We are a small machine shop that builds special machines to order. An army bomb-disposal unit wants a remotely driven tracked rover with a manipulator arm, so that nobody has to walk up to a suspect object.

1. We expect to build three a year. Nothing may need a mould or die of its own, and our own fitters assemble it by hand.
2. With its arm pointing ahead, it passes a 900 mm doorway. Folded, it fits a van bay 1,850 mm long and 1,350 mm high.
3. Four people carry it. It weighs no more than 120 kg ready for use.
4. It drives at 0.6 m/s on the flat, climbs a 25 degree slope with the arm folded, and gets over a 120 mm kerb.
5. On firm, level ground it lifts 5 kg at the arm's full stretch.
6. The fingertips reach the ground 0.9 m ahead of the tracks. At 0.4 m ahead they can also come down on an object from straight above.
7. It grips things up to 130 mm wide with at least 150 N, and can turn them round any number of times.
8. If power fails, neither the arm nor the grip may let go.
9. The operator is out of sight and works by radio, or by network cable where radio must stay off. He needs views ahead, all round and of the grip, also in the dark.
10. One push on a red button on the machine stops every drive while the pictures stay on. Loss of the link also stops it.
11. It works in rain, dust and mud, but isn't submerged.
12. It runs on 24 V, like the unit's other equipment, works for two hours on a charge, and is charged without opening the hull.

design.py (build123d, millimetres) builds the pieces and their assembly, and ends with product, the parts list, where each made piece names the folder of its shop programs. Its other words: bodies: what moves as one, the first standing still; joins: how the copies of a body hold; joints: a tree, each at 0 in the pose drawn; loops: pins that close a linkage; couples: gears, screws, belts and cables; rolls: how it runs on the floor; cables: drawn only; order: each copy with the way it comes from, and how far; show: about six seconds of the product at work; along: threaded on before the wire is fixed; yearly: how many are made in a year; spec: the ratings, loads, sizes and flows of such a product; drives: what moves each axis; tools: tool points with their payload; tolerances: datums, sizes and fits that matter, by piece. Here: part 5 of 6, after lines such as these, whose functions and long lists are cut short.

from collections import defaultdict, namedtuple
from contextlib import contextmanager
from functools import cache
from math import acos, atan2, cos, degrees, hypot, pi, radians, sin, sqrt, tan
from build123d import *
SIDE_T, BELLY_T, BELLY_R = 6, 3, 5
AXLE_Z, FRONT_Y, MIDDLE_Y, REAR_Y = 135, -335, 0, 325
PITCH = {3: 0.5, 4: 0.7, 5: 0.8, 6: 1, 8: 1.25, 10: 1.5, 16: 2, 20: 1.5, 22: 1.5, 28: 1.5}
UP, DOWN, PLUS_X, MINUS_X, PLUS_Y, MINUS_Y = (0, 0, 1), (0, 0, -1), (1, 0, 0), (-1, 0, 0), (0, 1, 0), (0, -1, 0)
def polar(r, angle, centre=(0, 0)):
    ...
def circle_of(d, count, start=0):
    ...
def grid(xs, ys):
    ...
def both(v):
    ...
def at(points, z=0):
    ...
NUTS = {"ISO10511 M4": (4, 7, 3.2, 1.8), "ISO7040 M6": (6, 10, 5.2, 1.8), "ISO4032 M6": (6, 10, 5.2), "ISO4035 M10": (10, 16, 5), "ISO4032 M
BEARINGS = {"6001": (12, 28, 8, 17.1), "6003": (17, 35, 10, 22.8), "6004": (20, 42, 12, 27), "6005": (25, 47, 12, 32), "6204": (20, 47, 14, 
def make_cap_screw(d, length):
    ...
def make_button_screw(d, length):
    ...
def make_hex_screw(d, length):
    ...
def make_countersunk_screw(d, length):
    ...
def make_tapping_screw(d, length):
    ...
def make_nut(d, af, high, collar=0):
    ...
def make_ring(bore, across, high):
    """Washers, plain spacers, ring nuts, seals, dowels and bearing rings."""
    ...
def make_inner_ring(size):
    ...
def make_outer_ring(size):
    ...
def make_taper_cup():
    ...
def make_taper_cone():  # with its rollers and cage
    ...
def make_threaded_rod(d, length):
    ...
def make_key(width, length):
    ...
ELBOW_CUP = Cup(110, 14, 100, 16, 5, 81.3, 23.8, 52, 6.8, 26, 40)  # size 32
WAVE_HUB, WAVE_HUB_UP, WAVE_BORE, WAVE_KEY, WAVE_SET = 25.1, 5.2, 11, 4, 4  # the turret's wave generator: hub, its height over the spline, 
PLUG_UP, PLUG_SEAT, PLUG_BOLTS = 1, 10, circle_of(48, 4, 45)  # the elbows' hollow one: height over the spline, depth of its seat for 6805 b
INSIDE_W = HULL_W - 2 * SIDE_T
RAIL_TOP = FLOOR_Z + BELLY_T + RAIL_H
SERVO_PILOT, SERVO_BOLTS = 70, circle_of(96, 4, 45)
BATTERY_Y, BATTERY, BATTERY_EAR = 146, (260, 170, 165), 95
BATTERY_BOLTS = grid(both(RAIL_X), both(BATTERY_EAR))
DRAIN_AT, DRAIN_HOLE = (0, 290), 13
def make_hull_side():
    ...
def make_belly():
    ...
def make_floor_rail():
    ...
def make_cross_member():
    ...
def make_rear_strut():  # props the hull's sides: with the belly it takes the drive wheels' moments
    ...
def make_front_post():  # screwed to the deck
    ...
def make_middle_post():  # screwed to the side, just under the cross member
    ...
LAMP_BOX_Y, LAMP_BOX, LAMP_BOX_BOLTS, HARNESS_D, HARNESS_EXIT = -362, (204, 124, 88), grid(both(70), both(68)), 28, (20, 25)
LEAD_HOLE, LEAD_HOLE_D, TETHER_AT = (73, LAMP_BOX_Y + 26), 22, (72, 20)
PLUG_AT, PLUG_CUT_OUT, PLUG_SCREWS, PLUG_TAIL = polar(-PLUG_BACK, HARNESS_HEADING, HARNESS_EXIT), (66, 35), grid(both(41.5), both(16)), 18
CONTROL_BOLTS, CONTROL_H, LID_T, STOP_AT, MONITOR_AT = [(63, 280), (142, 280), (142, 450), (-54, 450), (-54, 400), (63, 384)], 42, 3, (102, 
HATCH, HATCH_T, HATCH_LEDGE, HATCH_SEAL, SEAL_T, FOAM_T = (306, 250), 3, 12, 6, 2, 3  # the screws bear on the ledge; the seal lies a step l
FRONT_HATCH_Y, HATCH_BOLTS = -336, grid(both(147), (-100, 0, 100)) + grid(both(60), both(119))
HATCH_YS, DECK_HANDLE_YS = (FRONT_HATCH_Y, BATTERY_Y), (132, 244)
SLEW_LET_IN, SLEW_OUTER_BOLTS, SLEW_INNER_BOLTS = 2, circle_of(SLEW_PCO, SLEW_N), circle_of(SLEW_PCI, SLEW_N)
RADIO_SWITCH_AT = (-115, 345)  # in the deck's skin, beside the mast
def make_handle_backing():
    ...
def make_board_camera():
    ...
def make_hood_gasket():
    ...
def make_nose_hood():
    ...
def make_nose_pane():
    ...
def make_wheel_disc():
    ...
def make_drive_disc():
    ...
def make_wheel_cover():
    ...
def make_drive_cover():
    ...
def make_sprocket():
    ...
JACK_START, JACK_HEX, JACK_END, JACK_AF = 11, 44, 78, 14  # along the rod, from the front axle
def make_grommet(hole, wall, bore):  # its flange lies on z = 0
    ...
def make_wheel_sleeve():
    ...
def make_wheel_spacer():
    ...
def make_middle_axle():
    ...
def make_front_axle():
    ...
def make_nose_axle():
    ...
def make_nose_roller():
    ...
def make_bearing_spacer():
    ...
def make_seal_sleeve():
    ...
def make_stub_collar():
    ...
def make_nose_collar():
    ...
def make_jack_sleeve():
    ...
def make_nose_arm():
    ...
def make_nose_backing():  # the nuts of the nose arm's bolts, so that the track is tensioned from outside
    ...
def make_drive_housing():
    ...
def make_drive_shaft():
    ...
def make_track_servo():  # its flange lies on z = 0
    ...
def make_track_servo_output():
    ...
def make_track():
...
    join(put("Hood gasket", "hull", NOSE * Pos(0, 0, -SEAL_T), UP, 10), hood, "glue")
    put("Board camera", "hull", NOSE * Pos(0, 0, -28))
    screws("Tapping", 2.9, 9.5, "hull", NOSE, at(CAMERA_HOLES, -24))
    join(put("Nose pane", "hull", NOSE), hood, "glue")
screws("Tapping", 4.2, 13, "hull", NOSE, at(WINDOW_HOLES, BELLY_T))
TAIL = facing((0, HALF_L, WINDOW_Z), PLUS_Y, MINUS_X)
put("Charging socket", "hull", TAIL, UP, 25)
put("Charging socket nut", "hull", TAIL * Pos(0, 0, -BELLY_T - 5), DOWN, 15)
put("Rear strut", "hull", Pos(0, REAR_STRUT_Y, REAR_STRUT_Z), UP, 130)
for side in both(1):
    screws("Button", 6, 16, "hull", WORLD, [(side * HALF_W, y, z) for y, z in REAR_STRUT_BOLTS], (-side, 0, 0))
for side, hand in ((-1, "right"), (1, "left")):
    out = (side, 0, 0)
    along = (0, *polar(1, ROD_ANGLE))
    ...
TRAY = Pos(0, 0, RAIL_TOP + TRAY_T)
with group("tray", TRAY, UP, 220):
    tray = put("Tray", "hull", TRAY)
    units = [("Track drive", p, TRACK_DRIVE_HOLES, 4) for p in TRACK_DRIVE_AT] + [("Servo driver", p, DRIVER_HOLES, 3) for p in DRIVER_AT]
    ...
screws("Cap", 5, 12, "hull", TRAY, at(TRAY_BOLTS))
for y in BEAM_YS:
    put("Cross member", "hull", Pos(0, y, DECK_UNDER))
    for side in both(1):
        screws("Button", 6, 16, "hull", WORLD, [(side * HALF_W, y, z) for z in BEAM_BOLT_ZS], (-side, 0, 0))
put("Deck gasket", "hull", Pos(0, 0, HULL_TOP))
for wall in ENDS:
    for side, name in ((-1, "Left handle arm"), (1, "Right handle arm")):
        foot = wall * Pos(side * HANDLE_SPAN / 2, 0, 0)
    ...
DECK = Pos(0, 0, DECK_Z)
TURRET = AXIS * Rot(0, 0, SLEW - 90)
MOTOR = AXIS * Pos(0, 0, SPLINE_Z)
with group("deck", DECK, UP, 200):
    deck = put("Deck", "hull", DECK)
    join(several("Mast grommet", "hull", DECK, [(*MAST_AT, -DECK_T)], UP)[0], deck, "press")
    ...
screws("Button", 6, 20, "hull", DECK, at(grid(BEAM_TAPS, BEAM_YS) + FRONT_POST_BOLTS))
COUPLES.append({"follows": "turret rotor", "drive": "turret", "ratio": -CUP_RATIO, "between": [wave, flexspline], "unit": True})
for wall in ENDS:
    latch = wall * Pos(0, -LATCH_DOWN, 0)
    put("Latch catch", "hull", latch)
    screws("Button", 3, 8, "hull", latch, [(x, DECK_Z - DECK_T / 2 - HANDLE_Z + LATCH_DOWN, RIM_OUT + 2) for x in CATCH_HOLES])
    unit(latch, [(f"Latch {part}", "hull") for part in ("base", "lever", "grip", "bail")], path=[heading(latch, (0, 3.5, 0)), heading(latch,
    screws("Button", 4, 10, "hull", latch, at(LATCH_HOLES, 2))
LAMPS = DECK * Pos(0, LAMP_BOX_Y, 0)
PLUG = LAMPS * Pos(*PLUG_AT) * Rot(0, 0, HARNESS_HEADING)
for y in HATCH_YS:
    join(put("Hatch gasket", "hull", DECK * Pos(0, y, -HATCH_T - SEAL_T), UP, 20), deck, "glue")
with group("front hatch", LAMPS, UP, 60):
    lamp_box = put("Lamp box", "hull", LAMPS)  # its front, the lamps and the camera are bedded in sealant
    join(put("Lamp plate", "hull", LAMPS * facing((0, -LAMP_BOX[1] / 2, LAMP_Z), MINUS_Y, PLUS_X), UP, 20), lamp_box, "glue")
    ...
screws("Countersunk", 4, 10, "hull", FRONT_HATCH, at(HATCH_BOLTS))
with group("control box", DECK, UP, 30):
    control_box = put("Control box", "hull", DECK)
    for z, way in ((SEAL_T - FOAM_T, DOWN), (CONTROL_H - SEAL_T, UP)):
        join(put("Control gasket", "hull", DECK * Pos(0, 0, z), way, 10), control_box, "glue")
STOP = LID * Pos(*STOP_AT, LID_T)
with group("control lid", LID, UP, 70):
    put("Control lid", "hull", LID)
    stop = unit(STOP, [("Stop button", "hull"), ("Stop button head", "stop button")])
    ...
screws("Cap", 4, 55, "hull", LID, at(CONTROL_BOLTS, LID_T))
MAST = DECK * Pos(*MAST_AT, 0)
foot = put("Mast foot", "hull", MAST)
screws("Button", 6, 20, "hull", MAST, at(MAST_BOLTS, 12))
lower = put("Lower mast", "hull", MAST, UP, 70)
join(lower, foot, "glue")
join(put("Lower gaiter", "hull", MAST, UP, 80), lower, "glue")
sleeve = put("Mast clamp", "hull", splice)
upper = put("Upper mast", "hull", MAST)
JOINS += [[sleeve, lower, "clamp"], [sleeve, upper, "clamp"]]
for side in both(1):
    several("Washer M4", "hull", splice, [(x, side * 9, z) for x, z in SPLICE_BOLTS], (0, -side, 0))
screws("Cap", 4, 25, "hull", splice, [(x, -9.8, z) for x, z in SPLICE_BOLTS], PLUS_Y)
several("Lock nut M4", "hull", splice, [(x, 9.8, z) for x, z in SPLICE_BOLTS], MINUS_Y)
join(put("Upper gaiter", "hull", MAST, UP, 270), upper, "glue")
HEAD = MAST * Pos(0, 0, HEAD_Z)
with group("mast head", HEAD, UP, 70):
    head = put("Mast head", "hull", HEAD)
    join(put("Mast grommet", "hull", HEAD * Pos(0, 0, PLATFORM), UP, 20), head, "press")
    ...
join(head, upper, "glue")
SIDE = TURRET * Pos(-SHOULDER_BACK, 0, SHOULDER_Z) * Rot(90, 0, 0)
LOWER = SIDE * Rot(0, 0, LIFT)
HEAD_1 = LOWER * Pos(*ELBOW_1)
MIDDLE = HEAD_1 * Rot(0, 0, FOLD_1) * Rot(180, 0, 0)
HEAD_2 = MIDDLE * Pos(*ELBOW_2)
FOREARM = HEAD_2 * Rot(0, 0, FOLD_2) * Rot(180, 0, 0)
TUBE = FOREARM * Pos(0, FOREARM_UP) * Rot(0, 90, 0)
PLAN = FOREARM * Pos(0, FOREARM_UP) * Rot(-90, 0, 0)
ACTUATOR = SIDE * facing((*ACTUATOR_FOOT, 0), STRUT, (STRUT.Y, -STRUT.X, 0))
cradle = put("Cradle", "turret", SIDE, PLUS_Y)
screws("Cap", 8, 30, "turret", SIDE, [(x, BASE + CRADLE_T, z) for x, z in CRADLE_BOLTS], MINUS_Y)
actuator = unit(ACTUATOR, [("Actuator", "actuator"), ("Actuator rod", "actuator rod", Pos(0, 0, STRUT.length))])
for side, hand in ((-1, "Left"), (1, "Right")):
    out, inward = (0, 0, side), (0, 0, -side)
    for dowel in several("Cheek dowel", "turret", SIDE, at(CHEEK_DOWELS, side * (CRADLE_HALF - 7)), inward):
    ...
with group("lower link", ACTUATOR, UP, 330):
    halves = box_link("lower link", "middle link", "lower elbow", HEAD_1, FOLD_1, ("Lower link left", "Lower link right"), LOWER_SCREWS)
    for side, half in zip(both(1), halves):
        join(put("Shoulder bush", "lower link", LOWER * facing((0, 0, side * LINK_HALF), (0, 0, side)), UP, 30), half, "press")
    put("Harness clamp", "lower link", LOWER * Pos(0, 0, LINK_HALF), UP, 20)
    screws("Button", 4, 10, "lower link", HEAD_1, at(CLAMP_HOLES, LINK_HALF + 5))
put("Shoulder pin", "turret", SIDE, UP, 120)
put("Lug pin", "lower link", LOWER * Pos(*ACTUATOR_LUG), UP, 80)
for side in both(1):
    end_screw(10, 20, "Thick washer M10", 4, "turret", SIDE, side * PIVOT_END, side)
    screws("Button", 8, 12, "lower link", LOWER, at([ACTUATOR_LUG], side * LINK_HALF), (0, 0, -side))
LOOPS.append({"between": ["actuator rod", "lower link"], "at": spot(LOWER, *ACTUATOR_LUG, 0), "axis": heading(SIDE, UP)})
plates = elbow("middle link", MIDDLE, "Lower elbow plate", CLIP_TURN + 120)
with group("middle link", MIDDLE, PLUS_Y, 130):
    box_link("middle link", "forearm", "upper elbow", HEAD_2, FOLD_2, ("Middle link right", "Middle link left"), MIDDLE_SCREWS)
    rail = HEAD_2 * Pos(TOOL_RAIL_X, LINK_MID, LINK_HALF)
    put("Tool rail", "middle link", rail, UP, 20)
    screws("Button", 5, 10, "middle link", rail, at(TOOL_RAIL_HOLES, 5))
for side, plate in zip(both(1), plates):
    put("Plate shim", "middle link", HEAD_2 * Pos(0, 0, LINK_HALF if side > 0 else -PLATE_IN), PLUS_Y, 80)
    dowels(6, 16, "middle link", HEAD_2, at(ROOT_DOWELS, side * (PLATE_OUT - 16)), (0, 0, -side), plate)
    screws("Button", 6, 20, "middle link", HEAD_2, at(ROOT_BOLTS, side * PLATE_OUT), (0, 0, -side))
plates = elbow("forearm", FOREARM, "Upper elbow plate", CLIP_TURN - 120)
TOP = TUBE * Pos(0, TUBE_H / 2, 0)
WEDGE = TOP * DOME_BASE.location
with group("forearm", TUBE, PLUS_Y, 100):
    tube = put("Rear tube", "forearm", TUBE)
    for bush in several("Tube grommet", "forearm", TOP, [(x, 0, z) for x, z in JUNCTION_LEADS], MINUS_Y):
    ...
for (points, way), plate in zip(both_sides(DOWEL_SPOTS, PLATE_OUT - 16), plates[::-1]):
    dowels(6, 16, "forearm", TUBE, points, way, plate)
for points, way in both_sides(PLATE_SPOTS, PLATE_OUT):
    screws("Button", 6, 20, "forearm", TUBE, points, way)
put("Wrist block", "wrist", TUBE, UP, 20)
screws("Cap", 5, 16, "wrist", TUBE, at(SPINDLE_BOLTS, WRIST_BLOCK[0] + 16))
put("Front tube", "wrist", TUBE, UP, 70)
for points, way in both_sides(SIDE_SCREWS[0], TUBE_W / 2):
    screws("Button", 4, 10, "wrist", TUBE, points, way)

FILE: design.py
with group("gripper", TUBE, UP, 180):
    jaw_block = put("Jaw block", "wrist", TUBE)
    with group("jaw drive", TUBE, DOWN, 80):
        servo = unit(TUBE, [("Jaw servo", "wrist"), ("Jaw servo shaft", "jaw screw")])
        put("Jaw spacer", "wrist", TUBE, UP, 20)
        with group("lead screw", TUBE, UP, 25):  # its bearing is pressed on first, so that the force stays off the gearbox
            lead_screw = put("Lead screw", "jaw screw", TUBE)
            join(bearing("3001", "wrist", "jaw screw", TUBE * Pos(0, 0, JAW_BEARING_Z), UP, 60)[1], lead_screw, "press")
            put("Jaw circlip", "jaw screw", TUBE * Pos(0, 0, JAW_CLIP_Z + 0.05), UP, 45)
        screws("Set", 4, 4, "jaw screw", TUBE, [(7, 0, JAW_SET_Z)], MINUS_X, 14)
    screws("Cap", 4, 12, "wrist", TUBE, at(JAW_BOLTS, JAW_BLOCK[0] - 6), UP)
    put("Motor saddle", "wrist", TUBE, DOWN, 50)
    pusher = put("Pusher", "pusher", TUBE, UP, 40)
    for side, hand in ((1, "left"), (-1, "right")):
        half = PLAN if side > 0 else PLAN * Rot(180, 0, 0)
        lever, guide, finger = f"{hand} lever", f"{hand} guide", f"{hand} finger"
        root = half * Pos(*LEVER_PIVOT)
        with group(lever, half, PLUS_Y, 40):
            bars = [put("Jaw lever", lever, root * Pos(0, 0, -POST_L / 2 - BAR_T))]
            several("Jaw post", lever, root, at(LEVER_POSTS))
            crank = put("Crank pin", lever, root * Pos(*CRANK_PIN, -15))
            put("Pivot sleeve", lever, root)
            bars.append(put("Jaw lever", lever, root * Pos(0, 0, POST_L / 2)))
            for face in both(1):
                screws("Button", 4, 12, lever, root, at(LEVER_POSTS, face * (POST_L / 2 + BAR_T)), (0, 0, -face))
        JOINS += [[crank, bar, "press"] for bar in bars]
        put("Finger", finger, half, PLUS_X, 60)
        bars = [put("Jaw guide", guide, half * Pos(*GUIDE_PIVOT, POST_L / 2), UP, 20)]
        put("Pivot sleeve", guide, half * Pos(*GUIDE_PIVOT), DOWN, 30)
        bars.append(put("Jaw guide", guide, half * Pos(*GUIDE_PIVOT, -POST_L / 2 - BAR_T), DOWN, 20))
        several("Finger pin", finger, PLAN, [(x, side * y, FINGER_STACK / 2) for x, y in FINGER_PINS], DOWN, 45)
        for name, under in (("Large washer M4", 0), ("Lock nut M4", 1)):
            several(name, finger, PLAN, [(x, side * y, -FINGER_STACK / 2 - under) for x, y in FINGER_PINS], UP)
        joint(lever, "wrist", root)
        joint(guide, "wrist", half * Pos(*GUIDE_PIVOT))
        joint(finger, lever, half * Pos(*FINGER_PINS[0]))
        LOOPS.append({"between": [guide, finger], "at": spot(half, *FINGER_PINS[1], 0), "axis": heading(half, UP)})
        LOOPS.append({"between": ["pusher", lever], "type": "slot", "at": spot(root, *CRANK_PIN, 0), "axis": heading(half, UP), "along": heading(half, PLUS_Y)})
    for face in (PLAN, PLAN * Rot(180, 0, 0)):
        put("Palm", "wrist", face * Pos(0, 0, PALM_IN), UP, 20)
        screws("Cap", 5, 12, "wrist", face, at(PALM_BOLTS, PALM_IN + BAR_T))
    pivots = [(x, side * y) for x, y in (LEVER_PIVOT, GUIDE_PIVOT) for side in both(1)]
    several("Palm pin", "wrist", PLAN, at(pivots, PALM_STACK / 2), DOWN, 55)
    for name, under in (("Large washer M4", 0), ("Lock nut M4", 1)):
        several(name, "wrist", PLAN, at(pivots, -PALM_STACK / 2 - under), UP)
for points, way in top_and_bottom(JAW_SCREWS, TUBE_H / 2 - TUBE_STEP) + both_sides(SIDE_SCREWS[1], TUBE_W / 2 - TUBE_STEP):
    screws("Button", 4, 8, "wrist", TUBE, points, way)
for points, way in top_and_bottom(grid(both(22), [CRADLE_Z]), TUBE_H / 2 - TUBE_STEP):
    screws("Tapping", 4.2, 13, "wrist", TUBE, points, way)
joint("jaws", "wrist", TUBE * Pos(0, 0, PUSH_Z), kind="slide", moves="pusher", range=[-0.2, round(JAW_TRAVEL, 1)])
joint("jaw screw", "wrist", TUBE * Pos(0, 0, JAW_BEARING_Z))
COUPLES.append({"follows": "jaw screw", "drive": "jaws", "ratio": -360 / PITCH[10], "between": [lead_screw, pusher]})
drive("jaws", servo, 2500, 3300, 1.9)

# last, the battery goes in through its hatch
PACK, BATTERY_HATCH = Pos(0, BATTERY_Y, RAIL_TOP), DECK * Pos(0, BATTERY_Y, 0)
# The ways out, from the seat: up, back from under the shoulder, and to the left over the harness's rail.
PACK_WAY = [[0, 0, 190], [0, 16, 0], [0, 0, 55], [0, 24, 0], [0, 0, 125], [400, 0, 0]]  # its feet pass the control box only once they are above it
HATCH_WAY = [[0, 0, 65], [0, 60, 0], [0, 0, 135], [400, 0, 0]]
unit(PACK, [("Battery", "hull"), ("Battery plug", "hull")], path=PACK_WAY)
screws("Cap", 6, 12, "hull", PACK, at(BATTERY_BOLTS, 3), travel=190)
with group("battery hatch", DECK, path=HATCH_WAY):
    put("Battery hatch", "hull", BATTERY_HATCH)
    put("Deck handle", "hull", DECK * Pos(0, sum(DECK_HANDLE_YS) / 2, 0))
    screws("Cap", 6, 18, "hull", DECK, at(grid([0], DECK_HANDLE_YS), 7))
    several("Lock nut M6", "hull", DECK, at(grid([0], DECK_HANDLE_YS), -HATCH_T), UP)
screws("Countersunk", 4, 10, "hull", BATTERY_HATCH, at(HATCH_BOLTS), path=HATCH_WAY)

# ---------------------------------------------------------------- electrics
# Rails
#   Pack     25.6 V LiFePO4, 40 Ah, 100 A, fused inside and switched on and off at the battery monitor; a keyed plug and 16 mm2 to the 80 A fuse.
#            It is charged in place, at 10 A from the socket in the rear wall, through its own protection board.
#            Its two small outlets have their own fuses: 15 A for the charging lead of 1.5 mm2, and 2 A for the monitor's lead.
#   Drives   24 V, 70 A at the peak: fuse, contactor, bus block with a fuse for each branch: 30 A and 6 mm2 to each track drive,
#            20 A and 4 mm2 to the arm, 15 A and 1.5 mm2 to the drivers of turret and shoulder. A chopper holds the bus under 30 V when motors brake.
#            In the junction box the arm's branch is fused again: 5 A for the roll, 3 A for slip ring and jaws.
#   Logic    24 V, 4 A, through a 7.5 A fuse ahead of the contactor; the power board, with its own fuse of 5 A, makes two 12 V rails
#            from 5 A regulators: 3 A for computer and front lamps, 4 A for the Ethernet switch, which feeds radio and cameras, with the cameras' own lamps,
#            over their network cables. The radio's supply cores pass through its hand switch in the deck.
#   Stop     one NC contact of the stop button lies in series with the contactor's coil and with the computer's enable transistor on the board.
#            The other opens the safe-torque-off pair, which runs in the CAN cable to every drive: it blocks their bridges and drops their brake outputs,
#            whatever the bus does, so all spring brakes close. Cameras and radio stay on.
# Motors and their drivers, all on one CAN bus that ends in 120 ohms at the computer and in the junction box; cores are in mm2
#   Tracks   a track drive each, 20 A, peak 40; a hybrid cable of 14 carries phases (3 x 4), brake (2 x 0.5) and encoder (6 x 0.14).
#   Turret   right servo driver on the tray; a cable of 7 for phases (3 x 0.75) and Hall sensors (5 x 0.14), and one of 4 each for brake and encoder.
#   Shoulder left servo driver on the tray, 6.5 A; a cable of 8 through the harness and back down inside the lower link: motor (2 x 1),
#            brake (2 x 0.34), end switches and position sensor (6 x 0.14).
#   Elbows   a servo driver under the cover on each link, 6.5 A, on a branch of the harness; a hybrid cable of 8 goes down through a bush
#            in the link's wall: phases (3 x 0.75), brake (2 x 0.34), encoder (4 x 0.14).
#   Roll     driver in the motor, on a cable of 5 from the junction box: supply (2 x 0.5), CAN and safe torque off (4 x 0.14).
#   Jaws     driver in the motor, from the junction box through the slip ring and a coiled lead of 4 with a keyed plug (2 x 0.25, 4 x 0.08).
# The harness is a braided sleeve round five cables with 24 cores. Its connector has 27 poles: two of 40 A for the supply, eight screened ones for Ethernet,
# and seventeen of 10 A for the shoulder's ten cores, CAN, safe torque off and two screens. The lamp lid lifts for the plug, the junction lid for the fuses.
# Sensors: four cameras on the switch (nose, lamp box, mast, forearm through the harness); tilt sensor in the computer.
# The computer keeps the arm off mast, deck, rails and floor. From the joints' angles and the tilt it keeps the centre of mass 60 inside the tracks,
# so full reach with 5 kg is for level ground; with the tool more than 1 m out it holds the tracks to 0.1 m/s and ramps the turret over 1 s.
# When the link is lost for 0.5 s it ramps all drives to rest, and then drops the contactor.
CABLES = []
RED, SHEATH, SIGNAL, NETWORK = "red rubber", "black rubber", "grey rubber", "blue rubber"


def cable(d, finish, *legs):
    """legs: (body, frame, points). A point is (x, y, z), or (x, y, z, way) at the ends and wherever something guides the cable."""
    nodes = [(body, Vector(spot(frame, *p[:3])), heading(frame, p[3]) if p[3:] else None) for body, frame, points in legs for p in points]
    through = []
    for k, (body, here, way) in enumerate(nodes):
        way = Vector(way) if way else (here - nodes[k - 1][1]).normalized() + (nodes[k + 1][1] - here).normalized()
        through.append([body, [round(v, 2) for v in here], [round(v, 3) for v in way.normalized()]])
    CABLES.append({"d": d, "finish": finish, "through": through})


def pole(where, x, y, z):
    """A terminal of a unit on the tray."""
    return where[0] + x, where[1] + y, z


def lead(d, finish, start, over, *legs):
    """Rises from a terminal on the tray, and runs over the points to the further legs."""
    cable(d, finish, ("hull", TRAY, [(*start, UP), *over]), *legs)


def jumper(d, finish, start, end, *over):
    """An arch from one terminal on the tray to another."""
    span = hypot(end[0] - start[0], end[1] - start[1])
    crown = ((start[0] + end[0]) / 2, (start[1] + end[1]) / 2, max(start[2], end[2]) + min(span / 2, 55))
    lead(d, finish, start, [*(over or [crown]), (*end, DOWN)])


def board_port(name, aside=0):
    x, y = BOARD_PORTS[name]
    return pole(BOARD_AT, x + aside, y, BOARD_UP + BOARD[2] + BOARD_PLUG_H)


def computer_port(name):
    return pole(COMPUTER_AT, *COMPUTER_PORTS[name], 28)


def switch_port(k):
    return pole(SWITCH_AT, *SWITCH_PORTS[k], 26)


def into_lamp_box(x, y, *points):
    """Up through the deck, at that place in its hole."""
    return "hull", LAMPS, [(LEAD_HOLE[0] + x, LEAD_HOLE[1] - LAMP_BOX_Y + y, z, UP) for z in (-12, 6)] + list(points)


def to_harness(d, finish, start, over, x, y):
    """To that place on the underside of the harness's socket."""
    lead(d, finish, start, over, ("hull", PLUG, [(x, y, -PLUG_TAIL, UP)]))


# supply
PLUS_BUS, MINUS_BUS = ([pole(BUS_AT, x, y, 23) for x in BUS_STUDS] for y in both(BUS_ROW))
FUSE_OUT, FUSE_IN = (pole(FUSE_AT, x, 0, 26) for x in both(18))
TERMINAL_OUT, TERMINAL_Z = TERMINAL_Y + TERMINAL_D / 2, BATTERY_LID + 6
for x, finish, over, end in zip(BATTERY_POLES, (RED, SHEATH), ([(58, -5, 118), (66, -80, 100), (40, -170, 85)], [(90, -5, 118), (104, -80, 100), (122, -150, 85)]), (FUSE_IN, MINUS_BUS[-1])):
    cable(9, finish, ("hull", PACK, [(x, PACK_PLUG_YS[0], TERMINAL_Z, MINUS_Y)]), ("hull", TRAY, [*over, (*end, DOWN)]))
jumper(9, RED, FUSE_OUT, pole(CONTACTOR_AT, 12, 0, 64))
jumper(9, RED, pole(CONTACTOR_AT, -12, 0, 64), PLUS_BUS[-1], (-60, -235, 122), (70, -245, 95))
for finish, bus, shift in ((RED, PLUS_BUS, 0), (SHEATH, MINUS_BUS, 10)):
    jumper(5, finish, bus[1], pole(TRACK_DRIVE_AT[0], shift - 20, -40, 33), (45, -175 + shift, 70), (-70, -125 + shift, 85))
    jumper(5, finish, bus[2], pole(TRACK_DRIVE_AT[1], shift - 20, -40, 33))
    jumper(3, finish, bus[0], pole(DRIVER_AT[0], -22, shift - 12, 14), (45, -180 + shift, 55), (-120, -152 + shift, 55))
    jumper(3, finish, bus[3], pole(DRIVER_AT[1], -22, shift - 12, 14))
    jumper(4, finish, bus[2], pole(CHOPPER_AT, shift - 5, -14, 20), (80, -140, 62 + shift), (52, -60, 58 + shift), (20 + shift, -18, 56))
    to_harness(4.5, finish, bus[4], [(70 + shift, -265, 90)], 22, 5 - shift)
jumper(3, RED, pole(FUSE_AT, *LOGIC_TAP, 26), board_port("supply", -2.5))
jumper(3, SHEATH, MINUS_BUS[0], board_port("supply", 2.5))
jumper(4, SHEATH, board_port("computer"), computer_port("supply"))
jumper(4, SHEATH, board_port("network"), pole(SWITCH_AT, 0, 0, 34))
jumper(4, SIGNAL, board_port("signals"), computer_port("signals"))
jumper(4, SIGNAL, board_port("coil"), pole(CONTACTOR_AT, 0, -16, 52))
lead(5, SIGNAL, board_port("stop"), [(145, -200, 110), (148, 0, 125), (150, 250, 152), (128, 340, 158)], ("hull", STOP, [(0, 10, -47, UP)]))
lead(5, SIGNAL, pole(TRACK_DRIVE_AT[1], 20, 40, 33), [(128, 30, 105), (140, 110, 145), (140, 250, 158), (116, 335, 158)], ("hull", STOP, [(0, -10, -47, UP)]))
cable(6, SHEATH, ("hull", PACK, [(BATTERY_PLUGS[0], TERMINAL_OUT, TERMINAL_Z, PLUS_Y)]), ("hull", TAIL, [(0, 0, -16, UP)]))
cable(4, SIGNAL, ("hull", PACK, [(BATTERY_PLUGS[1], TERMINAL_OUT, TERMINAL_Z, PLUS_Y)]),
      ("hull", DECK, [(80, 325, -38), (STOP_AT[0] - 18, STOP_AT[1], -8, UP), (82, 380, 20), (74, 416, 20), (35, MONITOR_AT[1], 20), (*MONITOR_AT, CONTROL_H + LID_T, UP)]))
for k, (x, over) in enumerate(zip(both(LAMP_X), ([(76, -4, 54), (40, -26, 68), (-45, -30, 60)], [(80, -4, 48)]))):
    lead(3, SHEATH, board_port("lamps"), [(80, -328, 90)], into_lamp_box(7 * k - 3, -4, *over, (x, -LAMP_BOX[1] / 2 + 8, LAMP_Z, MINUS_Y), (x, -LAMP_BOX[1] / 2, LAMP_Z, MINUS_Y)))

# CAN bus, from the computer to the arm
jumper(4, SIGNAL, computer_port("bus"), pole(DRIVER_AT[0], -8, -4, 12), (-58, -235, 85), (-70, -175, 85), (-120, -140, 60))
jumper(4, SIGNAL, pole(DRIVER_AT[0], -8, 4, 12), pole(TRACK_DRIVE_AT[0], 8, -40, 33))
jumper(4, SIGNAL, pole(TRACK_DRIVE_AT[0], 20, -40, 33), pole(TRACK_DRIVE_AT[1], 8, -40, 33), (-50, -15, 70), (60, -15, 70))
jumper(4, SIGNAL, pole(TRACK_DRIVE_AT[1], 20, -40, 33), pole(DRIVER_AT[1], -8, 4, 12))
to_harness(5, SIGNAL, pole(DRIVER_AT[1], -8, -4, 12), [(120, -180, 100), (70, -295, 115)], 3, -8)

# motors in the hull
for side, where in zip(both(1), TRACK_DRIVE_AT):
    lead(14, "orange rubber", pole(where, 0, 40, 33), [(side * 114, 30, 73), (side * 148, 66, 90), (side * 164, 150, 92), (side * 160, 250, 108), (side * 128, 304, 138), (side * 90, 321, 130)],
         ("hull", WORLD, [(side * (INSIDE_W / 2 - 114), REAR_Y, AXLE_Z + 52, DOWN)]))
for d, y, angle, r, z in ((MOTOR_LEAD_D, 3, MOTOR_LEAD[0], 25, MOTOR_LEAD[1]), (4, 9, 190, 23, BRAKE_END + 9), (4, 13, 225, 15, ENCODER_END + 6)):
    inward = (*polar(-1, angle), 0)
    lead(d, "orange rubber", pole(DRIVER_AT[0], -22, y, 14), [(-136, -105, 148 + z)], ("hull", MOTOR, [(*polar(55, angle), z, inward), (*polar(r, angle), z, inward)]))
to_harness(ACTUATOR_LEAD_D, "orange rubber", pole(DRIVER_AT[1], -22, 10, 14), [(102, -165, 108), (62, -280, 128)], 0, 7)

# network
jumper(5, NETWORK, switch_port(0), computer_port("network"))
lead(5, NETWORK, switch_port(1), [(45, -385, 95)], ("hull", NOSE, [(0, 0, -45, UP), (0, 0, -28, UP)]))
lead(5, NETWORK, switch_port(2), [(70, -348, 100)], into_lamp_box(-3, 2, (71, 4, 48), (48, -24, 59), (14, -32, 58), (0, -LAMP_BOX[1] / 2 + 8, LAMP_Z, MINUS_Y), (0, -LAMP_BOX[1] / 2, LAMP_Z, MINUS_Y)))
to_harness(5, NETWORK, switch_port(3), [(62, -368, 100)], -21, 0)
lead(5, NETWORK, switch_port(4), [(82, -345, 100)], into_lamp_box(3, 3, (*TETHER_AT, LAMP_BOX[2] - 16, UP)))
for k, (x, top) in enumerate(((3, [(3, -24, PLATFORM + 24, MINUS_Y)]), (-3, [(-14, 20, PLATFORM + 30), (-38, 28, PLATFORM + 8), (-42, 8, 46), (-30, RADIO_Y + 78, 42, MINUS_Y)]))):
    lead(5, SHEATH, switch_port(5 + k), [(40, -300, 105 + 2 * x), (-140, -240, 125 + x), (-146, 0, 128 + x), (-148, 260, 152 + x), (-128, 395, 130 + x)],
         ("hull", MAST, [(x, 0, -20, UP), (x, 0, HEAD_Z, UP)]), ("hull", HEAD, [(x, 0, PLATFORM + 2, UP), *top]))
# the radio's supply cores leave its network cable under the mast, and go through the hand switch and back
cable(4, SHEATH, ("hull", TRAY, [(-128, 395, 127, (0.4, -1, 0)), (-117, 365, 125)]), ("hull", DECK, [(*RADIO_SWITCH_AT, -36, UP)]))
for x, y in ANTENNA_AT:
    cable(4, SHEATH, ("hull", HEAD, [(x, y, ANTENNA_Z - 15, DOWN), (0.98 * x, 96, 9), (0.9 * x, 64, 2), (0.7 * x, 20, 18), (0.4 * x, RADIO_Y + 78, 28, MINUS_Y)]))

# The harness: a low arch off the lamp box, one free turn round the turret, then up the arm's right side. Nothing holds it between lid and clamp.
# There it is 1340 long. As the turret goes right the turn closes and rides up the cheeks, where it needs 1200 at the end of travel, whatever the shoulder does;
# going left the turn opens over the deck, between the rails. Between the hub clips it is 500: the straight arm takes 495.
CLIP_OUT = PLATE_OUT + HUB_T + SADDLE_OUT

cable(HARNESS_D, "#202226 rubber",
      ("hull", PLUG, [(*on_harness(z), HARNESS_WAY) for z in (46, LAMP_BOX[2])]),
      ("hull", WORLD, [(-18, -295, 417), (-80, -243, 423), (-124, -145, 383), (-122, -55, 341), (-80, 14, 308)]),
      ("hull", WORLD, [(10, 52, 295), (104, 18, 295), (140, -78, 296), (92, -172, 299)]),
      ("turret", TURRET, [(112, -52, 303), (70, -104, 352)]),
      ("turret", SIDE, [(158, -68, 117)]),
      ("lower link", LOWER, [(176, -14, 93), (CLAMP_AT[0] - 25, CLAMP_AT[1], LINK_HALF + SADDLE_OUT, PLUS_X), (CLAMP_AT[0] + 30, CLAMP_AT[1], LINK_HALF + SADDLE_OUT, PLUS_X), (396, -14, 61), (468, -54, 63), (556, -76, 69), (636, -60, 79)]),
      ("middle link", MIDDLE, [(0, 0, -CLIP_OUT, (*polar(1, 60 - CLIP_TURN), 0)), (49, 24, -89), (163, 13, -160), (225, 10, -162), (369, -11, -90)]),
      ("forearm", FOREARM, [(0, 0, CLIP_OUT, (*polar(1, 60 + CLIP_TURN), 0)), (12, 85, 59), (56, 133, 19)]),
      ("forearm", TOP, [(*JUNCTION_ENTRY, UP), (0, JUNCTION_SPLIT, PLUG_ZS[0], UP)]))
cable(ACTUATOR_LEAD_D, SHEATH,  # it branches off ahead of the clamp, goes over the link's top and back inside, beside the actuator
      ("lower link", LOWER, [(345, 11, 60, (1, 0.3, 0)), (385, 27, 63), (396, 65, 50), (381, 85, 42), (352, 84, 27.5), (323, 58, 27.5), (315, 53, 28), (262, 17, 28), (200, 15, 27), (150, 23, 14),
                             (RIB_FRONT, 27, 0, MINUS_X), (86, 27, 0, MINUS_X), (61, 2, 0, MINUS_Y), (86, -23, 0, PLUS_X), (105, -14, 0, (0.65, 0.76, 0)), (126, 10, 0, (0.65, 0.76, 0)), (146, 18, 0, PLUS_X), (170, -6, 0, MINUS_Y)]),
      ("actuator", ACTUATOR, [(ACTUATOR_MOTOR[0] + 6, 0, ACTUATOR_MOTOR[1], DOWN)]))
for body, head, branch in (("lower link", HEAD_1, ("lower link", LOWER, [(334, 14, 68, (0.7, 1, 0)), (348, 50, 58), (351, 68, 25, (0, 0.2, -1))])),
                           ("middle link", HEAD_2, ("middle link", MIDDLE, [(30, 20, -80, (0.8, 1, 0.2)), (58, 54, -62), (84, 82, -35), (116, 92, -6)]))):
    cable(8, SHEATH, branch, (body, head, [(-284, LINK_TOP + 22, 0, PLUS_X), (-266, LINK_TOP + 22, 0, PLUS_X), (DRIVER_X - 22, LINK_TOP + 14, 0, (1, -0.8, 0))]))
    cable(ELBOW_LEAD_D, "orange rubber", (body, head, [(LEAD_X, LINK_TOP + 4, 0, MINUS_Y), (LEAD_X, LINK_MID + 26, 0, MINUS_Y), (MOTOR_AT[0] - SERVO_BACK, LINK_MID, 4, PLUS_X)]))
    for z in both(1):  # its sheath ends over the bush: phases to one terminal, brake and encoder to the other
        cable(3.5, "orange rubber", (body, head, [(LEAD_X, LINK_TOP + 4, 2 * z, (0, 1, 0.3 * z)), (DRIVER_X - 22, LINK_TOP + 14, 11 * z, (0.7, -1, 0))]))

# in the forearm
ROLL_LEAD, SLIP_LEAD = ([(x * 0.7, 32, TERMINAL_ZS[1], (0, -1, 1)), (x, -1, z, (x / 70, -1, 0.1))] for x, z in JUNCTION_LEADS)
cable(5, SHEATH, ("forearm", TOP, ROLL_LEAD), ("forearm", TUBE, [(-12, 17.2, JUNCTION_LEADS[0][1], (0.5, -0.8, 0))]))
cable(5, SHEATH, ("forearm", TOP, SLIP_LEAD), ("forearm", TUBE, [(22, 14, 191), (30, 2, 214), (31, 0, ROLL_HOUSING[0], UP), (31, 0, SLIP_SLOT_ZS[0] - 4, UP), (19, 0, SLIP_RING_Z, (-1, 0, 1))]))
cable(5, SHEATH, ("forearm", TOP, [(0, CAMERA_LEAD_Y, TERMINAL_ZS[1], UP), (0, CAMERA_LEAD_Y, WEDGE_ZS[0] + 5, UP)]), ("forearm", WEDGE, [(0, DOME_SPIGOT[1], DOME_SCREW_Z, MINUS_Y)]))
# the coil lets the jaw servo be plugged in outside the front tube's mouth
JAW_COIL = [(*polar(16, 60 * k), WRIST_BLOCK[0] + 36 + 1.4 * k) for k in range(18)]
cable(4, SHEATH, ("wrist", TUBE, [(13, 0, SLIP_RING_Z + SLIP_RING[2], (-0.4, 0, 1)), (7, 0, SPINDLE_LEAD_Z, (-1, 0, 0.35)), (-1, 0, SPINDLE_LEAD_Z + 11, UP), (0, 0, WRIST_BLOCK[0] + 17, UP), (7, -10, WRIST_BLOCK[0] + 31), *JAW_COIL, (8, 0, JAW_BLOCK[0] - 98, UP)]))


# ---------------------------------------------------------------- what the pieces are
AL, AL_HARD, AL_SHEET, STAINLESS, STAINLESS_BAR, PA12, POM = "aluminium 6061-T6", "aluminium 7075-T6", "aluminium 5052-H32", "stainless steel 304", "stainless steel 303", "PA12", "acetal (POM)"
WHITE, BLACK, BRIGHT, POLISHED = "#e9e7e2 paint", "#1d1e22 plastic", "stainless steel", "#cfc6bb polished aluminium"
MADE = {
    (AL_SHEET, WHITE): ["Hull side", "Belly", "Wheel cover", "Drive cover"],
    (AL, WHITE): ["Floor rail", "Deck", "Wheel disc", "Drive disc", "Drive housing", "Turret disc", "Cradle", "Left cradle plate", "Right cradle plate", "Left cheek", "Right cheek", "Battery hatch", "Front hatch", "Pivot boss", "Lower link left", "Lower link right",
                  "Middle link left", "Middle link right", "Rear tube", "Front tube"],
    (AL, "aluminium"): ["Cross member", "Rear strut", "Front post", "Middle post", "Sprocket", "Wheel sleeve", "Wheel spacer", "Bearing spacer", "Turret housing", "Motor housing", "Motor cover", "Motor plate", "Root block", "Roll housing", "Roll spacer",
                        "Wrist block", "Jaw spacer", "Handle backing", "Nose backing"],
    (AL, POLISHED): ["Left handle arm", "Right handle arm", "Handle grip", "Mast foot", "Tool rail"],
    (AL_HARD, POLISHED): ["Lower elbow plate", "Upper elbow plate"],
    (AL_HARD, "aluminium"): ["Nose arm", "Turret hub"],
    (AL_HARD, "#8c8880 anodised aluminium"): ["Front axle", "Middle axle", "Nose axle", "Wave gear", "Motor gear", "Palm", "Jaw lever", "Jaw guide"],
    (AL, "#4a433f anodised aluminium"): ["Jaw block"],
    (AL, "black paint"): ["Lower mast", "Upper mast"],
    (AL_SHEET, "aluminium"): ["Tray"],
    (AL_SHEET, "black paint"): ["Control lid", "Lamp plate", "Lamp lid", "Harness rail"],
    (STAINLESS, BRIGHT): ["Cup washer", "Plate shim"],
    (STAINLESS_BAR, BRIGHT): ["Stub collar", "Nose collar", "Jack sleeve", "Seal sleeve",
                              "Shoulder pin", "Elbow spacer", "Jaw post", "Pivot sleeve"],
    ("alloy steel 42CrMo4", "nickel"): ["Lug pin", "Spindle", "Lead screw", "Palm pin", "Finger pin"],
    ("alloy steel 42CrMo4", "blackened steel"): ["Drive shaft", "Rotor shaft", "Elbow shaft", "Cup clamp"],
    ("steel C45", "#4a433f blackened steel"): ["Elbow hub", "Finger"],
    ("phosphor bronze", "bronze"): ["Pusher"],
    (POM, "#ece6e2 plastic"): ["Nose roller"],
    (POM, BLACK): ["Black nose roller", "Handle block"],
    (PA12, BLACK): ["Nose hood", "Lamp box", "Mast clamp", "Lower gaiter", "Upper gaiter", "Mast head", "Driver cover", "Hub clip", "Harness clamp", "Junction box", "Junction lid", "Camera wedge", "Motor saddle"],
    (PA12, "#55585f plastic"): ["Control box"],
    ("acrylic", "clear"): ["Nose pane"],
    ("foam", "black foam"): ["Deck gasket", "Hatch gasket", "Hood gasket", "Lamp gasket", "Lamp lid gasket", "Control gasket", "Cover gasket", "Junction gasket"],
    ("FR4", "green"): ["Power board"],
}
STANDARD |= {"Washer M4": "ISO7089 M4", "Washer M8": "ISO7089 M8", "Washer M16": "ISO7089 M16", "Nut M6": "ISO4032 M6", "Nut M16": "ISO4032 M16", "Thin nut M10": "ISO4035 M10", "Lock nut M4": "ISO10511 M4",
             "Lock nut M6": "ISO7040 M6", "Jack rod": "ROD M10x100", "Dowel": "ISO2338 4x16", "Cheek dowel": "ISO2338 6x26", "Crank pin": "ISO2338 6x30"}


def bought(name, parts):
    """The parts of a unit as sold: name: (material, finish, grams[, threads])."""
    return {part: {"bought": name, "material": material, "finish": finish, "grams": grams, **({"threads": threads[0]} if threads else {})} for part, (material, finish, grams, *threads) in parts.items()}


def thread(d, start, end, male=False):
    return {"male": male, "d": d, "pitch": PITCH[d], "from": list(start), "to": list(end)}


def threads(d, points, z0, z1, male=False):
    return [thread(d, (x, y, z0), (x, y, z1), male) for x, y in points]


CENTRE = [(0, 0)]
UNITS = {
    **bought("endless rubber track 93 x 50.8 x 43 with steel cords and guide lugs", {"Track": ("rubber NR", "#29292b rubber", 3300)}),
    **bought("brushless planetary servo gearmotor 24 V 300 W, 50 to 1, 35 N m, spring brake, encoder, hollow output 20", {
        "Track servo": ("aluminium and steel", "black paint", 3600, threads(6, SERVO_BOLTS, 0, -14)), "Track servo output": ("steel", "steel", 200)}),
    **bought("brushless right-angle servo gearmotor 45 mm, 24 V 120 W, bevel stage 5 to 1, 600 rpm, 1.8 N m, spring brake, multi-turn encoder", {
        "Elbow servo": ("aluminium and steel", "black paint", 1130, threads(4, MOTOR_BOLTS, 0, 8)), "Elbow servo shaft": ("steel", "steel", 20)}),
    **bought("strain wave reducer, high-torque cup component set 32, 160 to 1, 178 N m, peak 484, hollow wave generator 37", {
        "Elbow circular spline": ("cast iron", "grey steel", 445), "Elbow flexspline": ("alloy steel", "bright steel", 178),
        "Elbow wave generator": ("bearing steel", "bright steel", 267, threads(3, PLUG_BOLTS, ELBOW_CUP.w + PLUG_UP, ELBOW_CUP.w + PLUG_UP - 8))}),
    **bought("brushless planetary servo gearmotor 42 mm with CAN driver, 24 V 30 W, 150 to 1, 15 N m, spring brake, encoder, hollow output 14", {
        "Roll servo": ("aluminium and steel", "black paint", 620), "Roll servo output": ("steel", "steel", 50)}),
    **bought("brushless planetary servo gearmotor 36 mm with CAN driver, 24 V 20 W, 75 rpm, 2.2 N m, encoder", {
        "Jaw servo": ("aluminium and steel", "black paint", 380), "Jaw servo shaft": ("steel", "steel", 10)}),
    **bought("electric linear actuator with ball screw and trunnions, 24 V 120 W, 6000 N at 15 mm/s, 25 mm/s at half load, peak 7500 N, stroke 200, spring brake, end switches, position sensor", {
        "Actuator": ("aluminium and steel", "black paint", 2800), "Actuator rod": ("stainless steel", "chrome", 600)}),
    **bought("bolted crossed roller bearing 55 x 120 x 15, static 29.5 kN", {
        "Slew bearing outer ring": ("bearing steel", "ground steel", 631), "Slew bearing inner ring": ("bearing steel", "ground steel", 369, threads(5, SLEW_INNER_BOLTS, 15, 0))}),
    **bought("strain wave reducer, cup component set 25, 160 to 1, 67 N m", {
        "Circular spline": ("cast iron", "grey steel", 210), "Flexspline": ("alloy steel", "bright steel", 84),
        "Wave generator": ("bearing steel", "bright steel", 126, [thread(WAVE_SET, (0, -5.5, 12.6), (0, -12.55, 12.6)), thread(WAVE_SET, (5.5, 0, 12.6), (12.55, 0, 12.6))])}),
    **bought("frameless torque motor 50 x 26, bore 26, 0.64 N m, Hall sensors", {
        "Turret stator": ("laminated silicon steel, wound", "steel", 146), "Turret windings": ("copper, potted", "copper", 43),
        "Turret rotor": ("steel ring with neodymium magnets", "nickel", 81), "Turret motor leads": ("copper wire in ptfe, glass-epoxy board", "green", 1.94)}),
    **bought("spring-applied brake 0.5 N m, 24 V, bore 6 with flat, 46 x 27, flange", {"Brake": ("steel", "zinc steel", 210, threads(3, ENCODER_BOLTS, BRAKE_END, BRAKE_END + 7)), "Brake disc": ("steel with linings", "black", 14)}),
    **bought("multi-turn absolute kit encoder 30 mm, 5 V, bore 6", {"Encoder": ("aluminium", "black paint", 22), "Encoder hub": ("steel", "steel", 6)}),
    **{f"Bearing {size} {ring} ring": {"bought": f"sealed ball bearing {size}-2RS, {bore} x {across} x {width}", "material": "bearing steel", "finish": "bright steel"}
       for size, (bore, across, width, _) in BEARINGS.items() if size.startswith("6") for ring in ("inner", "outer")},
    **bought("sealed ball bearing 16005-2RS, 25 x 47 x 8, static 5.6 kN", {"Bearing 16005 outer ring": ("bearing steel", "bright steel", 41), "Bearing 16005 inner ring": ("bearing steel", "bright steel", 18)}),
    **bought("taper roller bearing 32005, 25 x 47 x 15", {"Bearing 32005 outer ring": ("bearing steel", "ground steel", 36), "Bearing 32005 inner ring": ("bearing steel", "ground steel", 74)}),
    **bought("double-row angular contact bearing 3001-2RS, 12 x 28 x 12", {"Bearing 3001 outer ring": ("bearing steel", "steel", 23), "Bearing 3001 inner ring": ("bearing steel", "steel", 9)}),
    **{name: {"bought": f"hardened dowel pin {name.split()[-1]}, ground to p6", "material": "bearing steel", "finish": "ground steel"} for name in AT if name.startswith("Hardened dowel")},
    **bought("slotted spring pin ISO 8752 4 x 12, heavy duty, 11.24 kN", {"Spring pin 4x12": ("spring steel", "oiled spring steel", 0.7)}),
    **bought("slotted spring pin ISO 8752 5 x 12, heavy duty, 17.54 kN", {"Spring pin 5x12": ("spring steel", "oiled spring steel", 1.1)}),
    **bought("wrapped bush 16 x 18 x 10, steel-backed PTFE", {"Trunnion bush": ("bronze", "bronze", 4)}),
    **bought("through-bore slip ring 42 x 20, 6 ways, 5 A", {"Slip ring": ("aluminium", "black paint", 42), "Slip ring rotor": ("PBT and gold-plated brass", "black plastic", 15)}),
    **bought("flanged bush 20 x 23 x 21.5, steel-backed PTFE", {"Shoulder bush": ("bronze", "bronze", 19)}),
    **bought("radial shaft seal 32 x 47 x 7 NBR", {"Shaft seal": ("rubber NBR", "black rubber", 12)}),
    **bought("V-ring seal 130 NBR", {"V-ring": ("rubber NBR", "black rubber", 18)}),
    **bought("external circlip 20 x 1.2, DIN 471", {"Circlip": ("spring steel", "blackened steel", 1.3)}),
    **bought("external circlip 12 x 1, DIN 471", {"Jaw circlip": ("spring steel", "blackened steel", 0.5)}),
    **bought("aluminium spacer 3.2 x 6 x 8", {"Board spacer": ("aluminium", "aluminium", 0.5)}),
    **{f"Large washer M{d}": {"bought": f"large washer M{d}, ISO 7093", "material": STAINLESS, "finish": BRIGHT} for d in (4, 6)},
    **{f"Thick washer M{d}": {"bought": f"thick washer M{d}, DIN 6340", "material": STAINLESS, "finish": BRIGHT} for d in (8, 10)},
    "Wheel washer": {"bought": "thick washer 10.5 x 40 x 4", "material": STAINLESS, "finish": BRIGHT},
    **bought("rubber cable bush for a hole of 22", {"Hatch grommet": ("rubber EPDM", "black rubber", 2)}),
    **bought("rubber one-way drain valve for a hole of 13", {"Drain valve": ("rubber EPDM", "black rubber", 1)}),
    **bought("steel spacer sleeve 6.2 x 8 x 4", {"Clip sleeve": ("steel", "zinc steel", 0.6)}),
    **bought("rubber cable bush for a hole of 18", {"Mast grommet": ("rubber EPDM", "black rubber", 2)}),
    **bought("slit rubber cable insert 12 x 12 for a lead of 8", {"Lead bush": ("rubber EPDM", "black rubber", 1.3)}),
    **bought("membrane vent and drain plug M6", {"Vent plug": ("PA6 and PTFE", "grey plastic", 0.5, threads(6, CENTRE, -4, 0, True))}),
    **bought("slit rubber sleeve 34 x 10 for a harness of 28", {"Junction bush": ("rubber EPDM", "black rubber", 4)}),
    **bought("rubber cable bush for a hole of 13", {"Cover grommet": ("rubber EPDM", "black rubber", 1)}),
    **bought("rubber cable bush for a hole of 9", {"Tube grommet": ("rubber EPDM", "black rubber", 0.3)}),
    **{name: {"bought": f"parallel key {name[4:]}, DIN 6885", "material": "steel C45", "finish": "steel"} for name in AT if name.startswith("Key ")},
    **bought("toggle latch with U-bolt and red grip, 1600 N", {
        "Latch base": ("stainless steel", BRIGHT, 18), "Latch lever": ("stainless steel", BRIGHT, 20), "Latch grip": ("PVC on steel", "#c8281e plastic", 8), "Latch bail": ("stainless steel", BRIGHT, 12)}),
    **bought("catch plate for toggle latch, 18 wide", {"Latch catch": ("steel", WHITE, 10)}),
    **bought("bridge handle 112, PA6", {"Deck handle": ("PA6", BLACK, 45)}),
    **bought("LiFePO4 battery 25.6 V 40 Ah, 100 A, with protection board, thermistor, 100 A fuse, keyed, touch-proof plug, and outlets fused at 15 A for charging and 2 A for its monitor", {
        "Battery": ("cells in a steel case", "#2c4f8a paint", 8200), "Battery plug": ("polycarbonate and copper", "#b02020 plastic", 35)}),
    **bought("brake chopper 24 V with resistor, switches at 30 V, 50 W, peak 600 W", {"Brake chopper": ("aluminium", "black paint", 140)}),
    **bought("CAN servo drive 24 V, 20 A, peak 40 A, brake output, safe torque off", {"Track drive": ("aluminium", "black paint", 280)}),
    **bought("CAN servo driver 24 V, 8 A, peak 16 A, brake output, safe torque off", {"Servo driver": ("aluminium and FR4", "green", 30)}),
    **bought("sealed dc contactor 100 A, coil 24 V", {"Contactor": ("PA6 and copper", BLACK, 190)}),
    **bought("fuse holder with 80 A strip fuse and 7.5 A blade fuse, 32 V", {"Fuse holder": ("PA6 and copper", BLACK, 60)}),
    **bought("two-pole bus terminal block 100 A with five blade fuses", {"Bus block": ("PA6 and brass", "#b02020 plastic", 110)}),
    **bought("Ethernet switch, 8 ports with passive PoE, 12 V 3 W", {"Network switch": ("aluminium", "grey paint", 110)}),
    **bought("fanless computer 12 V 20 W with CAN and tilt sensor", {"Computer": ("aluminium", "grey paint", 650)}),
    **bought("data and video radio modem 12 V 10 W", {"Radio": ("aluminium", "#2a2a2e paint", 330, threads(4, RADIO_HOLES, 0, -12))}),
    **bought("whip antenna 284, M6 stud", {"Antenna": ("plastic on steel", BLACK, 70, threads(6, CENTRE, -15, 0, True))}),
    **bought("board camera 12 V 2 W, wide angle, sealed", {"Board camera": ("aluminium and glass", BLACK, 30)}),
    **bought("COB LED lamp module 12 V 5 W", {"Lamp": ("aluminium", "black paint", 22), "Lamp emitter": ("silicone", "#d9d23c plastic", 2)}),
    **bought("battery monitor 24 V with on-off key, surface mounted", {"Battery monitor": ("ABS", BLACK, 60, threads(4, MONITOR_HOLES, 0, 8))}),
    **bought("sealed emergency stop switch 22 mm, low 40 mm mushroom, pull release, 2 NC", {
        "Stop button": ("PA6", "chrome", 14, threads(22, CENTRE, -13, -0.5, True)), "Stop button head": ("PA6", "red plastic", 14),
        "Stop button nut": ("PA6", "grey plastic", 4, threads(22, CENTRE, 0, 6)), "Stop button contacts": ("PA6", "grey plastic", 28)}),
    **bought("keyed modular panel connector, size 10, with lever-locked plug and slanted gland for 28: 2 poles of 40 A, 17 of 10 A, 8 screened for Ethernet", {
        "Harness socket": ("polycarbonate and brass", "grey plastic", 75), "Harness plug": ("polycarbonate and brass", "grey plastic", 85)}),
    **bought("slanted rubber cable bush for a hole of 40 and a harness of 28", {"Harness bush": ("rubber EPDM", "black rubber", 5)}),
    **bought("sealed metal selector switch 22 mm, two positions, 2 poles, 5 A", {
        "Radio switch": ("stainless steel", BRIGHT, 45, threads(22, CENTRE, -16, 0, True)), "Radio switch nut": ("brass", "nickel", 6, threads(22, CENTRE, 0, 5))}),
    **bought("sealed RJ45 panel socket, M20", {"Tether socket": ("PA6 and brass", BLACK, 15, threads(20, CENTRE, -16, 0, True)), "Tether socket nut": ("PA6", BLACK, 2, threads(20, CENTRE, 0, 5))}),
    **bought("sealed charging panel socket, 2 poles, 15 A, M20", {"Charging socket": ("PA6 and brass", BLACK, 15, threads(20, CENTRE, -16, 0, True)), "Charging socket nut": ("PA6", BLACK, 2, threads(20, CENTRE, 0, 5))}),
    **bought("plug-in distribution block for 24 V, CAN and Ethernet, 20 A, with keyed plug and blade fuses of 5 A and 3 A", {
        "Junction terminal": ("PA6 and brass", "green plastic", 30), "Junction plug": ("PA6 and brass", "green plastic", 12)}),
    **bought("pan-tilt zoom camera 12 V 17 W, with its own worm motors and two 2.5 W lamps of 60 degrees in its head", {
        "Mast camera base": ("aluminium", "#26282e paint", 350, threads(4, MAST_CAMERA_HOLES, 0, 5)), "Mast camera yoke": ("aluminium", "#26282e paint", 400), "Mast camera head": ("aluminium and glass", "#26282e paint", 450)}),
    **bought("pan-tilt dome camera 12 V 9 W, with its own motors and six lamps round its lens", {"Dome base": ("ABS", BLACK, 90, [thread(4, (side * DOME_SPIGOT[0], 0, DOME_SCREW_Z), (side * 5, 0, DOME_SCREW_Z)) for side in both(1)]), "Dome body": ("ABS", BLACK, 200), "Dome ball": ("ABS and glass", "#303238 plastic", 130)}),
}
SCREW_COATS = {"10.9": "zinc steel", "12.9": "zinc flake steel"}
PIECES = {name: {"folder": name.removeprefix("Black ").lower().replace(" ", "_"), "material": material, "finish": finish} for (material, finish), names in MADE.items() for name in names}
PIECES |= {name: {"bought": size, "finish": SCREW_COATS.get(size.split()[-1], BRIGHT)} for name, size in STANDARD.items()} | UNITS
PIECES["Lid insert"] = {"bought": "INSERT M3x6", "finish": "brass"}
PIECES["Circlip"]["flexible"] = PIECES["Jaw circlip"]["flexible"] = True
for name, d, z0, z1, male in (("Lead screw", 10, JAW_NECK[1], 560, True), ("Pusher", 10, 530, 563, False), ("Jack sleeve", 10, JACK_END - 24, JACK_END, False)):
    PIECES[name]["threads"] = threads(d, CENTRE, z0, z1, male)

# Dowels that carry a joint's torque are tight in both pieces. So each pair is screwed together before it is coated, drilled and reamed through both, marked, and stays a pair.
TOLERANCES = {
    "together": [["Elbow hub", "Lower elbow plate"], ["Elbow hub", "Upper elbow plate"], ["Upper elbow plate", "Root block"],
                 ["Lower elbow plate", "Middle link left"], ["Lower elbow plate", "Middle link right"], ["Turret hub", "Turret disc"]],
    "Elbow shaft": {"features": [{"at": [round(x, 2), round(y, 2), z], "place": 0.015} for z in both(SHAFT_END - HUB_T / 2) for x, y in circle_of(SHAFT_SQUARE, 4)]},  # the flats of both squares
}

if __name__ == "__main__":
    assembly = Compound(children=[
        *[where * make_belly() for where in AT["Belly"]],  # Belly
        *[where * make_hull_side() for where in AT["Hull side"]],  # Hull side
        *[where * make_floor_rail() for where in AT["Floor rail"]],  # Floor rail
        *[where * make_handle_backing() for where in AT["Handle backing"]],  # Handle backing
        *[where * make_grommet(DRAIN_HOLE, BELLY_T, 2) for where in AT["Drain valve"]],  # Drain valve
        *[where * make_nose_hood() for where in AT["Nose hood"]],  # Nose hood
        *[where * make_hood_gasket() for where in AT["Hood gasket"]],  # Hood gasket
        *[where * make_board_camera() for where in AT["Board camera"]],  # Board camera
        *[where * make_tapping_screw(2.9, 9.5) for where in AT["Tapping screw 2.9x9.5"]],  # Tapping screw 2.9x9.5
        *[where * make_nose_pane() for where in AT["Nose pane"]],  # Nose pane
        *[where * make_tapping_screw(4.2, 13) for where in AT["Tapping screw 4.2x13"]],  # Tapping screw 4.2x13
        *[where * make_panel_socket(20, 6) for where in AT["Charging socket"]],  # Charging socket
        *[where * make_ring(20, 27, 5) for where in AT["Charging socket nut"]],  # Charging socket nut
        *[where * make_rear_strut() for where in AT["Rear strut"]],  # Rear strut
        *[where * make_track_servo() for where in AT["Track servo"]],  # Track servo
        *[where * make_track_servo_output() for where in AT["Track servo output"]],  # Track servo output
        *[where * make_drive_housing() for where in AT["Drive housing"]],  # Drive housing
        *[where * make_taper_cup() for where in AT["Bearing 32005 outer ring"]],  # Bearing 32005 outer ring
        *[where * make_taper_cone() for where in AT["Bearing 32005 inner ring"]],  # Bearing 32005 inner ring
        *[where * make_bearing_spacer() for where in AT["Bearing spacer"]],  # Bearing spacer
        *[where * make_ring(32, 47, 7) for where in AT["Shaft seal"]],  # Shaft seal
        *[where * make_drive_shaft() for where in AT["Drive shaft"]],  # Drive shaft
        *[where * make_seal_sleeve() for where in AT["Seal sleeve"]],  # Seal sleeve
        *[where * make_key(6, 32) for where in AT["Key 6x32"]],  # Key 6x32
        *[where * make_key(8, 70) for where in AT["Key 8x70"]],  # Key 8x70
        *[where * make_cap_screw(6, 30) for where in AT["Cap screw M6x30"]],  # Cap screw M6x30
        *[where * make_sprocket() for where in AT["Sprocket"]],  # Sprocket
        *[where * make_drive_disc() for where in AT["Drive disc"]],  # Drive disc
        *[where * make_drive_cover() for where in AT["Drive cover"]],  # Drive cover
        *[where * make_cap_screw(6, 40) for where in AT["Cap screw M6x40"]],  # Cap screw M6x40
        *[where * make_ring(10.5, 40, 4) for where in AT["Wheel washer"]],  # Wheel washer
        *[where * make_button_screw(10, 20) for where in AT["Button screw M10x20"]],  # Button screw M10x20
        *[where * make_middle_axle() for where in AT["Middle axle"]],  # Middle axle
        *[where * make_middle_post() for where in AT["Middle post"]],  # Middle post
        *[where * make_ring(17, 30, 3) for where in AT["Washer M16"]],  # Washer M16
        *[where * make_nut(*NUTS["ISO4032 M16"]) for where in AT["Nut M16"]],  # Nut M16
        *[where * make_front_axle() for where in AT["Front axle"]],  # Front axle
        *[where * make_front_post() for where in AT["Front post"]],  # Front post
        *[where * make_nose_backing() for where in AT["Nose backing"]],  # Nose backing
        *[where * make_wheel_sleeve() for where in AT["Wheel sleeve"]],  # Wheel sleeve
        *[where * make_wheel_spacer() for where in AT["Wheel spacer"]],  # Wheel spacer

        *[where * make_wheel_disc() for where in AT["Wheel disc"]],  # Wheel disc
        *[where * make_wheel_cover() for where in AT["Wheel cover"]],  # Wheel cover
        *[where * make_outer_ring("6004") for where in AT["Bearing 6004 outer ring"]],  # Bearing 6004 outer ring
        *[where * make_inner_ring("6004") for where in AT["Bearing 6004 inner ring"]],  # Bearing 6004 inner ring
        *[where * make_ring(8.4, 23, 4) for where in AT["Thick washer M8"]],  # Thick washer M8
        *[where * make_button_screw(8, 16) for where in AT["Button screw M8x16"]],  # Button screw M8x16
        *[where * make_nose_arm() for where in AT["Nose arm"]],  # Nose arm
        *[where * make_nose_axle() for where in AT["Nose axle"]],  # Nose axle
        *[where * make_countersunk_screw(10, 30) for where in AT["Countersunk screw M10x30 10.9"]],  # Countersunk screw M10x30 10.9
        *[where * make_nose_roller() for where in AT["Nose roller"]],  # Nose roller
        *[where * make_outer_ring("6003") for where in AT["Bearing 6003 outer ring"]],  # Bearing 6003 outer ring
        *[where * make_inner_ring("6003") for where in AT["Bearing 6003 inner ring"]],  # Bearing 6003 inner ring
        *[where * make_track() for where in AT["Track"]],  # Track
        *[where * make_ring(8.4, 16, 1.6) for where in AT["Washer M8"]],  # Washer M8
        *[where * make_hex_screw(8, 30) for where in AT["Hex screw M8x30"]],  # Hex screw M8x30
        *[where * make_nose_collar() for where in AT["Nose collar"]],  # Nose collar
        *[where * make_threaded_rod(10, 100) for where in AT["Jack rod"]],  # Jack rod
        *[where * make_nut(*NUTS["ISO4035 M10"]) for where in AT["Thin nut M10"]],  # Thin nut M10
        *[where * make_jack_sleeve() for where in AT["Jack sleeve"]],  # Jack sleeve
        *[where * make_stub_collar() for where in AT["Stub collar"]],  # Stub collar
        *[where * make_nose_roller() for where in AT["Black nose roller"]],  # Black nose roller
        *[where * make_tray() for where in AT["Tray"]],  # Tray
        *[where * make_track_drive() for where in AT["Track drive"]],  # Track drive
        *[where * make_cap_screw(4, 8) for where in AT["Cap screw M4x8"]],  # Cap screw M4x8
        *[where * make_servo_driver() for where in AT["Servo driver"]],  # Servo driver
        *[where * make_cap_screw(3, 8) for where in AT["Cap screw M3x8"]],  # Cap screw M3x8
        *[where * make_contactor() for where in AT["Contactor"]],  # Contactor
        *[where * make_fuse_holder() for where in AT["Fuse holder"]],  # Fuse holder
        *[where * make_bus_block() for where in AT["Bus block"]],  # Bus block
        *[where * make_brake_chopper() for where in AT["Brake chopper"]],  # Brake chopper
        *[where * make_network_switch() for where in AT["Network switch"]],  # Network switch
        *[where * make_computer() for where in AT["Computer"]],  # Computer
        *[where * make_ring(3.2, 6, BOARD_UP) for where in AT["Board spacer"]],  # Board spacer
        *[where * make_power_board() for where in AT["Power board"]],  # Power board
        *[where * make_cap_screw(3, 14) for where in AT["Cap screw M3x14"]],  # Cap screw M3x14
        *[where * make_cap_screw(5, 12) for where in AT["Cap screw M5x12"]],  # Cap screw M5x12
        *[where * make_cross_member() for where in AT["Cross member"]],  # Cross member
        *[where * make_button_screw(6, 16) for where in AT["Button screw M6x16"]],  # Button screw M6x16
